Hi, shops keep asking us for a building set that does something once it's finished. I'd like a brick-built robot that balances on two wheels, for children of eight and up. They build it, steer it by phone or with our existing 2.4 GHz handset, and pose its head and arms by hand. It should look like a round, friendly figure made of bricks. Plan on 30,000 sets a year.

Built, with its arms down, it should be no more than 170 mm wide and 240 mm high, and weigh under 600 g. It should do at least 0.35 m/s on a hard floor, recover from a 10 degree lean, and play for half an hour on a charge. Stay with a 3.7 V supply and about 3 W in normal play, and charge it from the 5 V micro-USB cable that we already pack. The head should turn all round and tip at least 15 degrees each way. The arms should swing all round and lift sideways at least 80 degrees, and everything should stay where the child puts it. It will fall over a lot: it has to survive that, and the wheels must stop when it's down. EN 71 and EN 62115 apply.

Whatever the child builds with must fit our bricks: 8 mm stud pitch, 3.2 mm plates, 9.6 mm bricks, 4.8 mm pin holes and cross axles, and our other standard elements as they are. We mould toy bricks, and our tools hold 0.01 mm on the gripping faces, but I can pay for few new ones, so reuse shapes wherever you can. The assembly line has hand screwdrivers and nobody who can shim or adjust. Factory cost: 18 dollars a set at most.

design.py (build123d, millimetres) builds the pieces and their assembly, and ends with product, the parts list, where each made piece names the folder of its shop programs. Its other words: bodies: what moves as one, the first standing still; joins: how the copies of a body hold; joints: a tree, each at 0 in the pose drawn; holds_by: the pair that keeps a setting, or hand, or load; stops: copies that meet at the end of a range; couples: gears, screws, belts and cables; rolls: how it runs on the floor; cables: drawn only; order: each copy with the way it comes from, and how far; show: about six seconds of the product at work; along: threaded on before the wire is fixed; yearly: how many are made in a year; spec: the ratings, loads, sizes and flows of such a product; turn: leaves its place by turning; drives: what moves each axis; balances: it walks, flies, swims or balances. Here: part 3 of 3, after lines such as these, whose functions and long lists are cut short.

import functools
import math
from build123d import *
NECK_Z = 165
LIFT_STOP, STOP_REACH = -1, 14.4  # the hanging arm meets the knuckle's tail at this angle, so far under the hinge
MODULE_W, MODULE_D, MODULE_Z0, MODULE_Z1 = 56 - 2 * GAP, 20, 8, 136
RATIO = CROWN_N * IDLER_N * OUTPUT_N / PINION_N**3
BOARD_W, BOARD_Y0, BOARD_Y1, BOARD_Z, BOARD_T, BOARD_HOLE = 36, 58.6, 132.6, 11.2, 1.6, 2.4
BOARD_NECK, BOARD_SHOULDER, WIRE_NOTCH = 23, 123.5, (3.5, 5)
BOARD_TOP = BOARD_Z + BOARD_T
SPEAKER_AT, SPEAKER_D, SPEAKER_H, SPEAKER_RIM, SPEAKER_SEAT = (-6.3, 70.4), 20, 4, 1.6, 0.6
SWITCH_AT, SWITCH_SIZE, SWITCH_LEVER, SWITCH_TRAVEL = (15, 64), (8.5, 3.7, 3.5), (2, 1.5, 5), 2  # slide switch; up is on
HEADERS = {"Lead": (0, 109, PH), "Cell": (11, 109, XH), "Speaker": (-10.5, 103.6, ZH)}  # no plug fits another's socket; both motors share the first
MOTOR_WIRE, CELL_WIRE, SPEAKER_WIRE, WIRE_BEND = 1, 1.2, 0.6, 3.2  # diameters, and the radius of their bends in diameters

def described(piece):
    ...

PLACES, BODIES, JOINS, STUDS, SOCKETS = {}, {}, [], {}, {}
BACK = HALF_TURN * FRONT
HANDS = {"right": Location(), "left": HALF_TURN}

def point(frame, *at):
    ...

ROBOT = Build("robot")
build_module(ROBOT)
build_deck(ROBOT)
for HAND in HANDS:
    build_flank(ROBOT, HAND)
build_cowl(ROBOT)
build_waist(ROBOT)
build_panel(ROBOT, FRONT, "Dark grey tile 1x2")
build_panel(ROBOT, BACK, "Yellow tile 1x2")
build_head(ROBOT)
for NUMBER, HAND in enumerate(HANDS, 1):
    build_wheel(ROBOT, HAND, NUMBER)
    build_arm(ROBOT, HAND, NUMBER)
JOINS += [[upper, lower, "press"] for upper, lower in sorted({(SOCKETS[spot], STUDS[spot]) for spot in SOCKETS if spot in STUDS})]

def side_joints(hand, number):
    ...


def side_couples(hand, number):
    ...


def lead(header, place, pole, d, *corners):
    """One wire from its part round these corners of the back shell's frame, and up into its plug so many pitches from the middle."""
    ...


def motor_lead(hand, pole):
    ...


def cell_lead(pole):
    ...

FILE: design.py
def speaker_lead(pole):
    """Through the board's notch, and along its underside."""
    x, y, (*_, mated, pitch) = HEADERS["Speaker"]
    x, start, notch = x + pole * pitch / 2, SPEAKER_AT[1] - pole, WIRE_NOTCH[0] / 2 - BOARD_W / 2
    over, under = BOARD_TOP + 1.7, BOARD_Z - 1
    return lead("Speaker", pole / 2, pole, SPEAKER_WIRE, (SPEAKER_AT[0] - 7.1, start, over), (notch, start, over), (notch, start, under),
                (x, start, under), (x, y - 6, under), (x, y - 6, BOARD_Z - mated - 2.2))


CELL_V, SOURCE_OHM = 3.7, 0.2  # cell, leads, fuse and power transistor, which both motors share
LOOP_OHM = 2.4 + 0.4 + 0.18 + 0.2 + 2 * SOURCE_OHM  # with the motor's winding, and its own bridge, shunt and polyfuse
NM_PER_A, RPM_PER_V, IDLE_A, RATED_A = 0.00255, 3230, 0.13, 0.47
EFFICIENCY = 0.75  # three moulded stages
WHEEL_RPM = round((CELL_V - RATED_A * LOOP_OHM) * RPM_PER_V / RATIO, -1)


def wheel_torque(amps):
    return round((amps - IDLE_A) * NM_PER_A * RATIO * EFFICIENCY, 3)


product = {
    "name": "Lon, a brick-built two-wheeled balancing toy robot",
    "yearly": 30000,
    "pieces": {piece: described(piece) for piece in PLACES},
    "bodies": BODIES,
    "joins": JOINS,
    "joints": [
        *side_joints("right", 1), *side_joints("left", 2),
        {"name": "neck", "type": "ball", "on": "torso", "moves": "head", "at": [0, 0, NECK_Z], "axis": [0, 0, 1],
         "range": {"tilt": [-20, 20], "lean": [-30, 30], "turn": [-180, 180]}, "holds_by": ["Neck ball-1", "Neck socket-1"]},
        {"name": "switch", "type": "slide", "on": "torso", "moves": "switch lever", "at": point(BACK, *SWITCH_AT, MODULE_D), "axis": [0, 0, 1],
         "range": [0, SWITCH_TRAVEL], "holds_by": ["Switch lever-1", "Switch body-1"]},
    ],
    "stops": [{"joint": f"{hand} lift", "at": LIFT_STOP, "between": [f"Yellow arm hull-{number}", f"Shoulder knuckle-{number}"]} for number, hand in enumerate(HANDS, 1)],
    "couples": [*side_couples("right", 1), *side_couples("left", 2)],
    "drives": [{"joint": f"{hand} wheel", "by": [f"Motor-{number}", f"Motor shaft-{number}"], "rated": wheel_torque(RATED_A),
                "peak": wheel_torque(CELL_V / LOOP_OHM), "speed": WHEEL_RPM * 6, "brake": False} for number, hand in enumerate(HANDS, 1)],
    "rolls": {"along": [0, -1, 0], "wheels": [["right wheel", "Tyre-1"], ["left wheel", "Tyre-2"]]},
    "balances": True,
    # Rails: VCELL, 3.7 V, 2.5 A at peak, from the cell (cell leads, J2 of 3 A, polyfuse) to the charger and the power transistor;
    # VBAT, the same behind that transistor, to the dual bridge, the amplifier and the step-up converter;
    # +4V, 0.4 A, from the converter, which holds it from 2 V up, to the regulator; +3V3, 0.4 A, from that to controller, inertial sensor and encoder forks;
    # VBUS, 5 V, 0.5 A, from the USB socket to the charger, and through a diode to +4V, so that the lamp shows the charging while the switch is off.
    # Left motor: bridge A, J3 poles 1 and 2, its two leads. Right motor: bridge B, J3 poles 3 and 4, its two leads. The plug bears 2 A a pole.
    # Each bridge limits its motor to 1.1 A by its shunt, and a 0.5 A polyfuse cuts off a motor that stays blocked.
    # Speaker: amplifier, J4, its two leads. Encoder forks, inertial sensor and lamp sit on the board; each fork gives the controller two channels in quadrature.
    # The slide switch works the power transistor, so it cuts the drives whatever the controller does; the cell also charges while it is off.
    # There is no brake; a lean of 45 degrees puts the bridges to sleep. The cell's own protection board reads its thermistor.
    "cables": [wire for pole in (1, -1) for wire in (*[motor_lead(hand, pole) for hand in HANDS], cell_lead(pole), speaker_lead(pole))],
    "order": ROBOT.steps,
    "show": [
        {"move": {"switch": SWITCH_TRAVEL}, "seconds": 0.2},
        {"move": {"roll": 110, "right swing": 35, "left swing": -35}, "seconds": 1.5},
        {"move": {"right swing": 0, "left swing": 0, "neck.turn": 25}, "seconds": 0.8},
        {"move": {"right lift": 85, "left lift": 25, "neck.turn": 0, "neck.tilt": 15}, "seconds": 1.2},
        {"move": {"right lift": 50, "neck.tilt": -15}, "seconds": 0.7},
        {"move": {"right lift": 0, "left lift": 0, "neck.tilt": 0, "neck.lean": 10}, "seconds": 0.8},
        {"move": {"roll": 0, "right swing": 90, "left swing": 90, "neck.lean": 0}, "seconds": 1.5},
    ],
    "spec": {"grams": 480, "size": [152, None, 215], "volts": CELL_V, "watts": 3, "run_hours": 0.5, "use": "toy"},
}
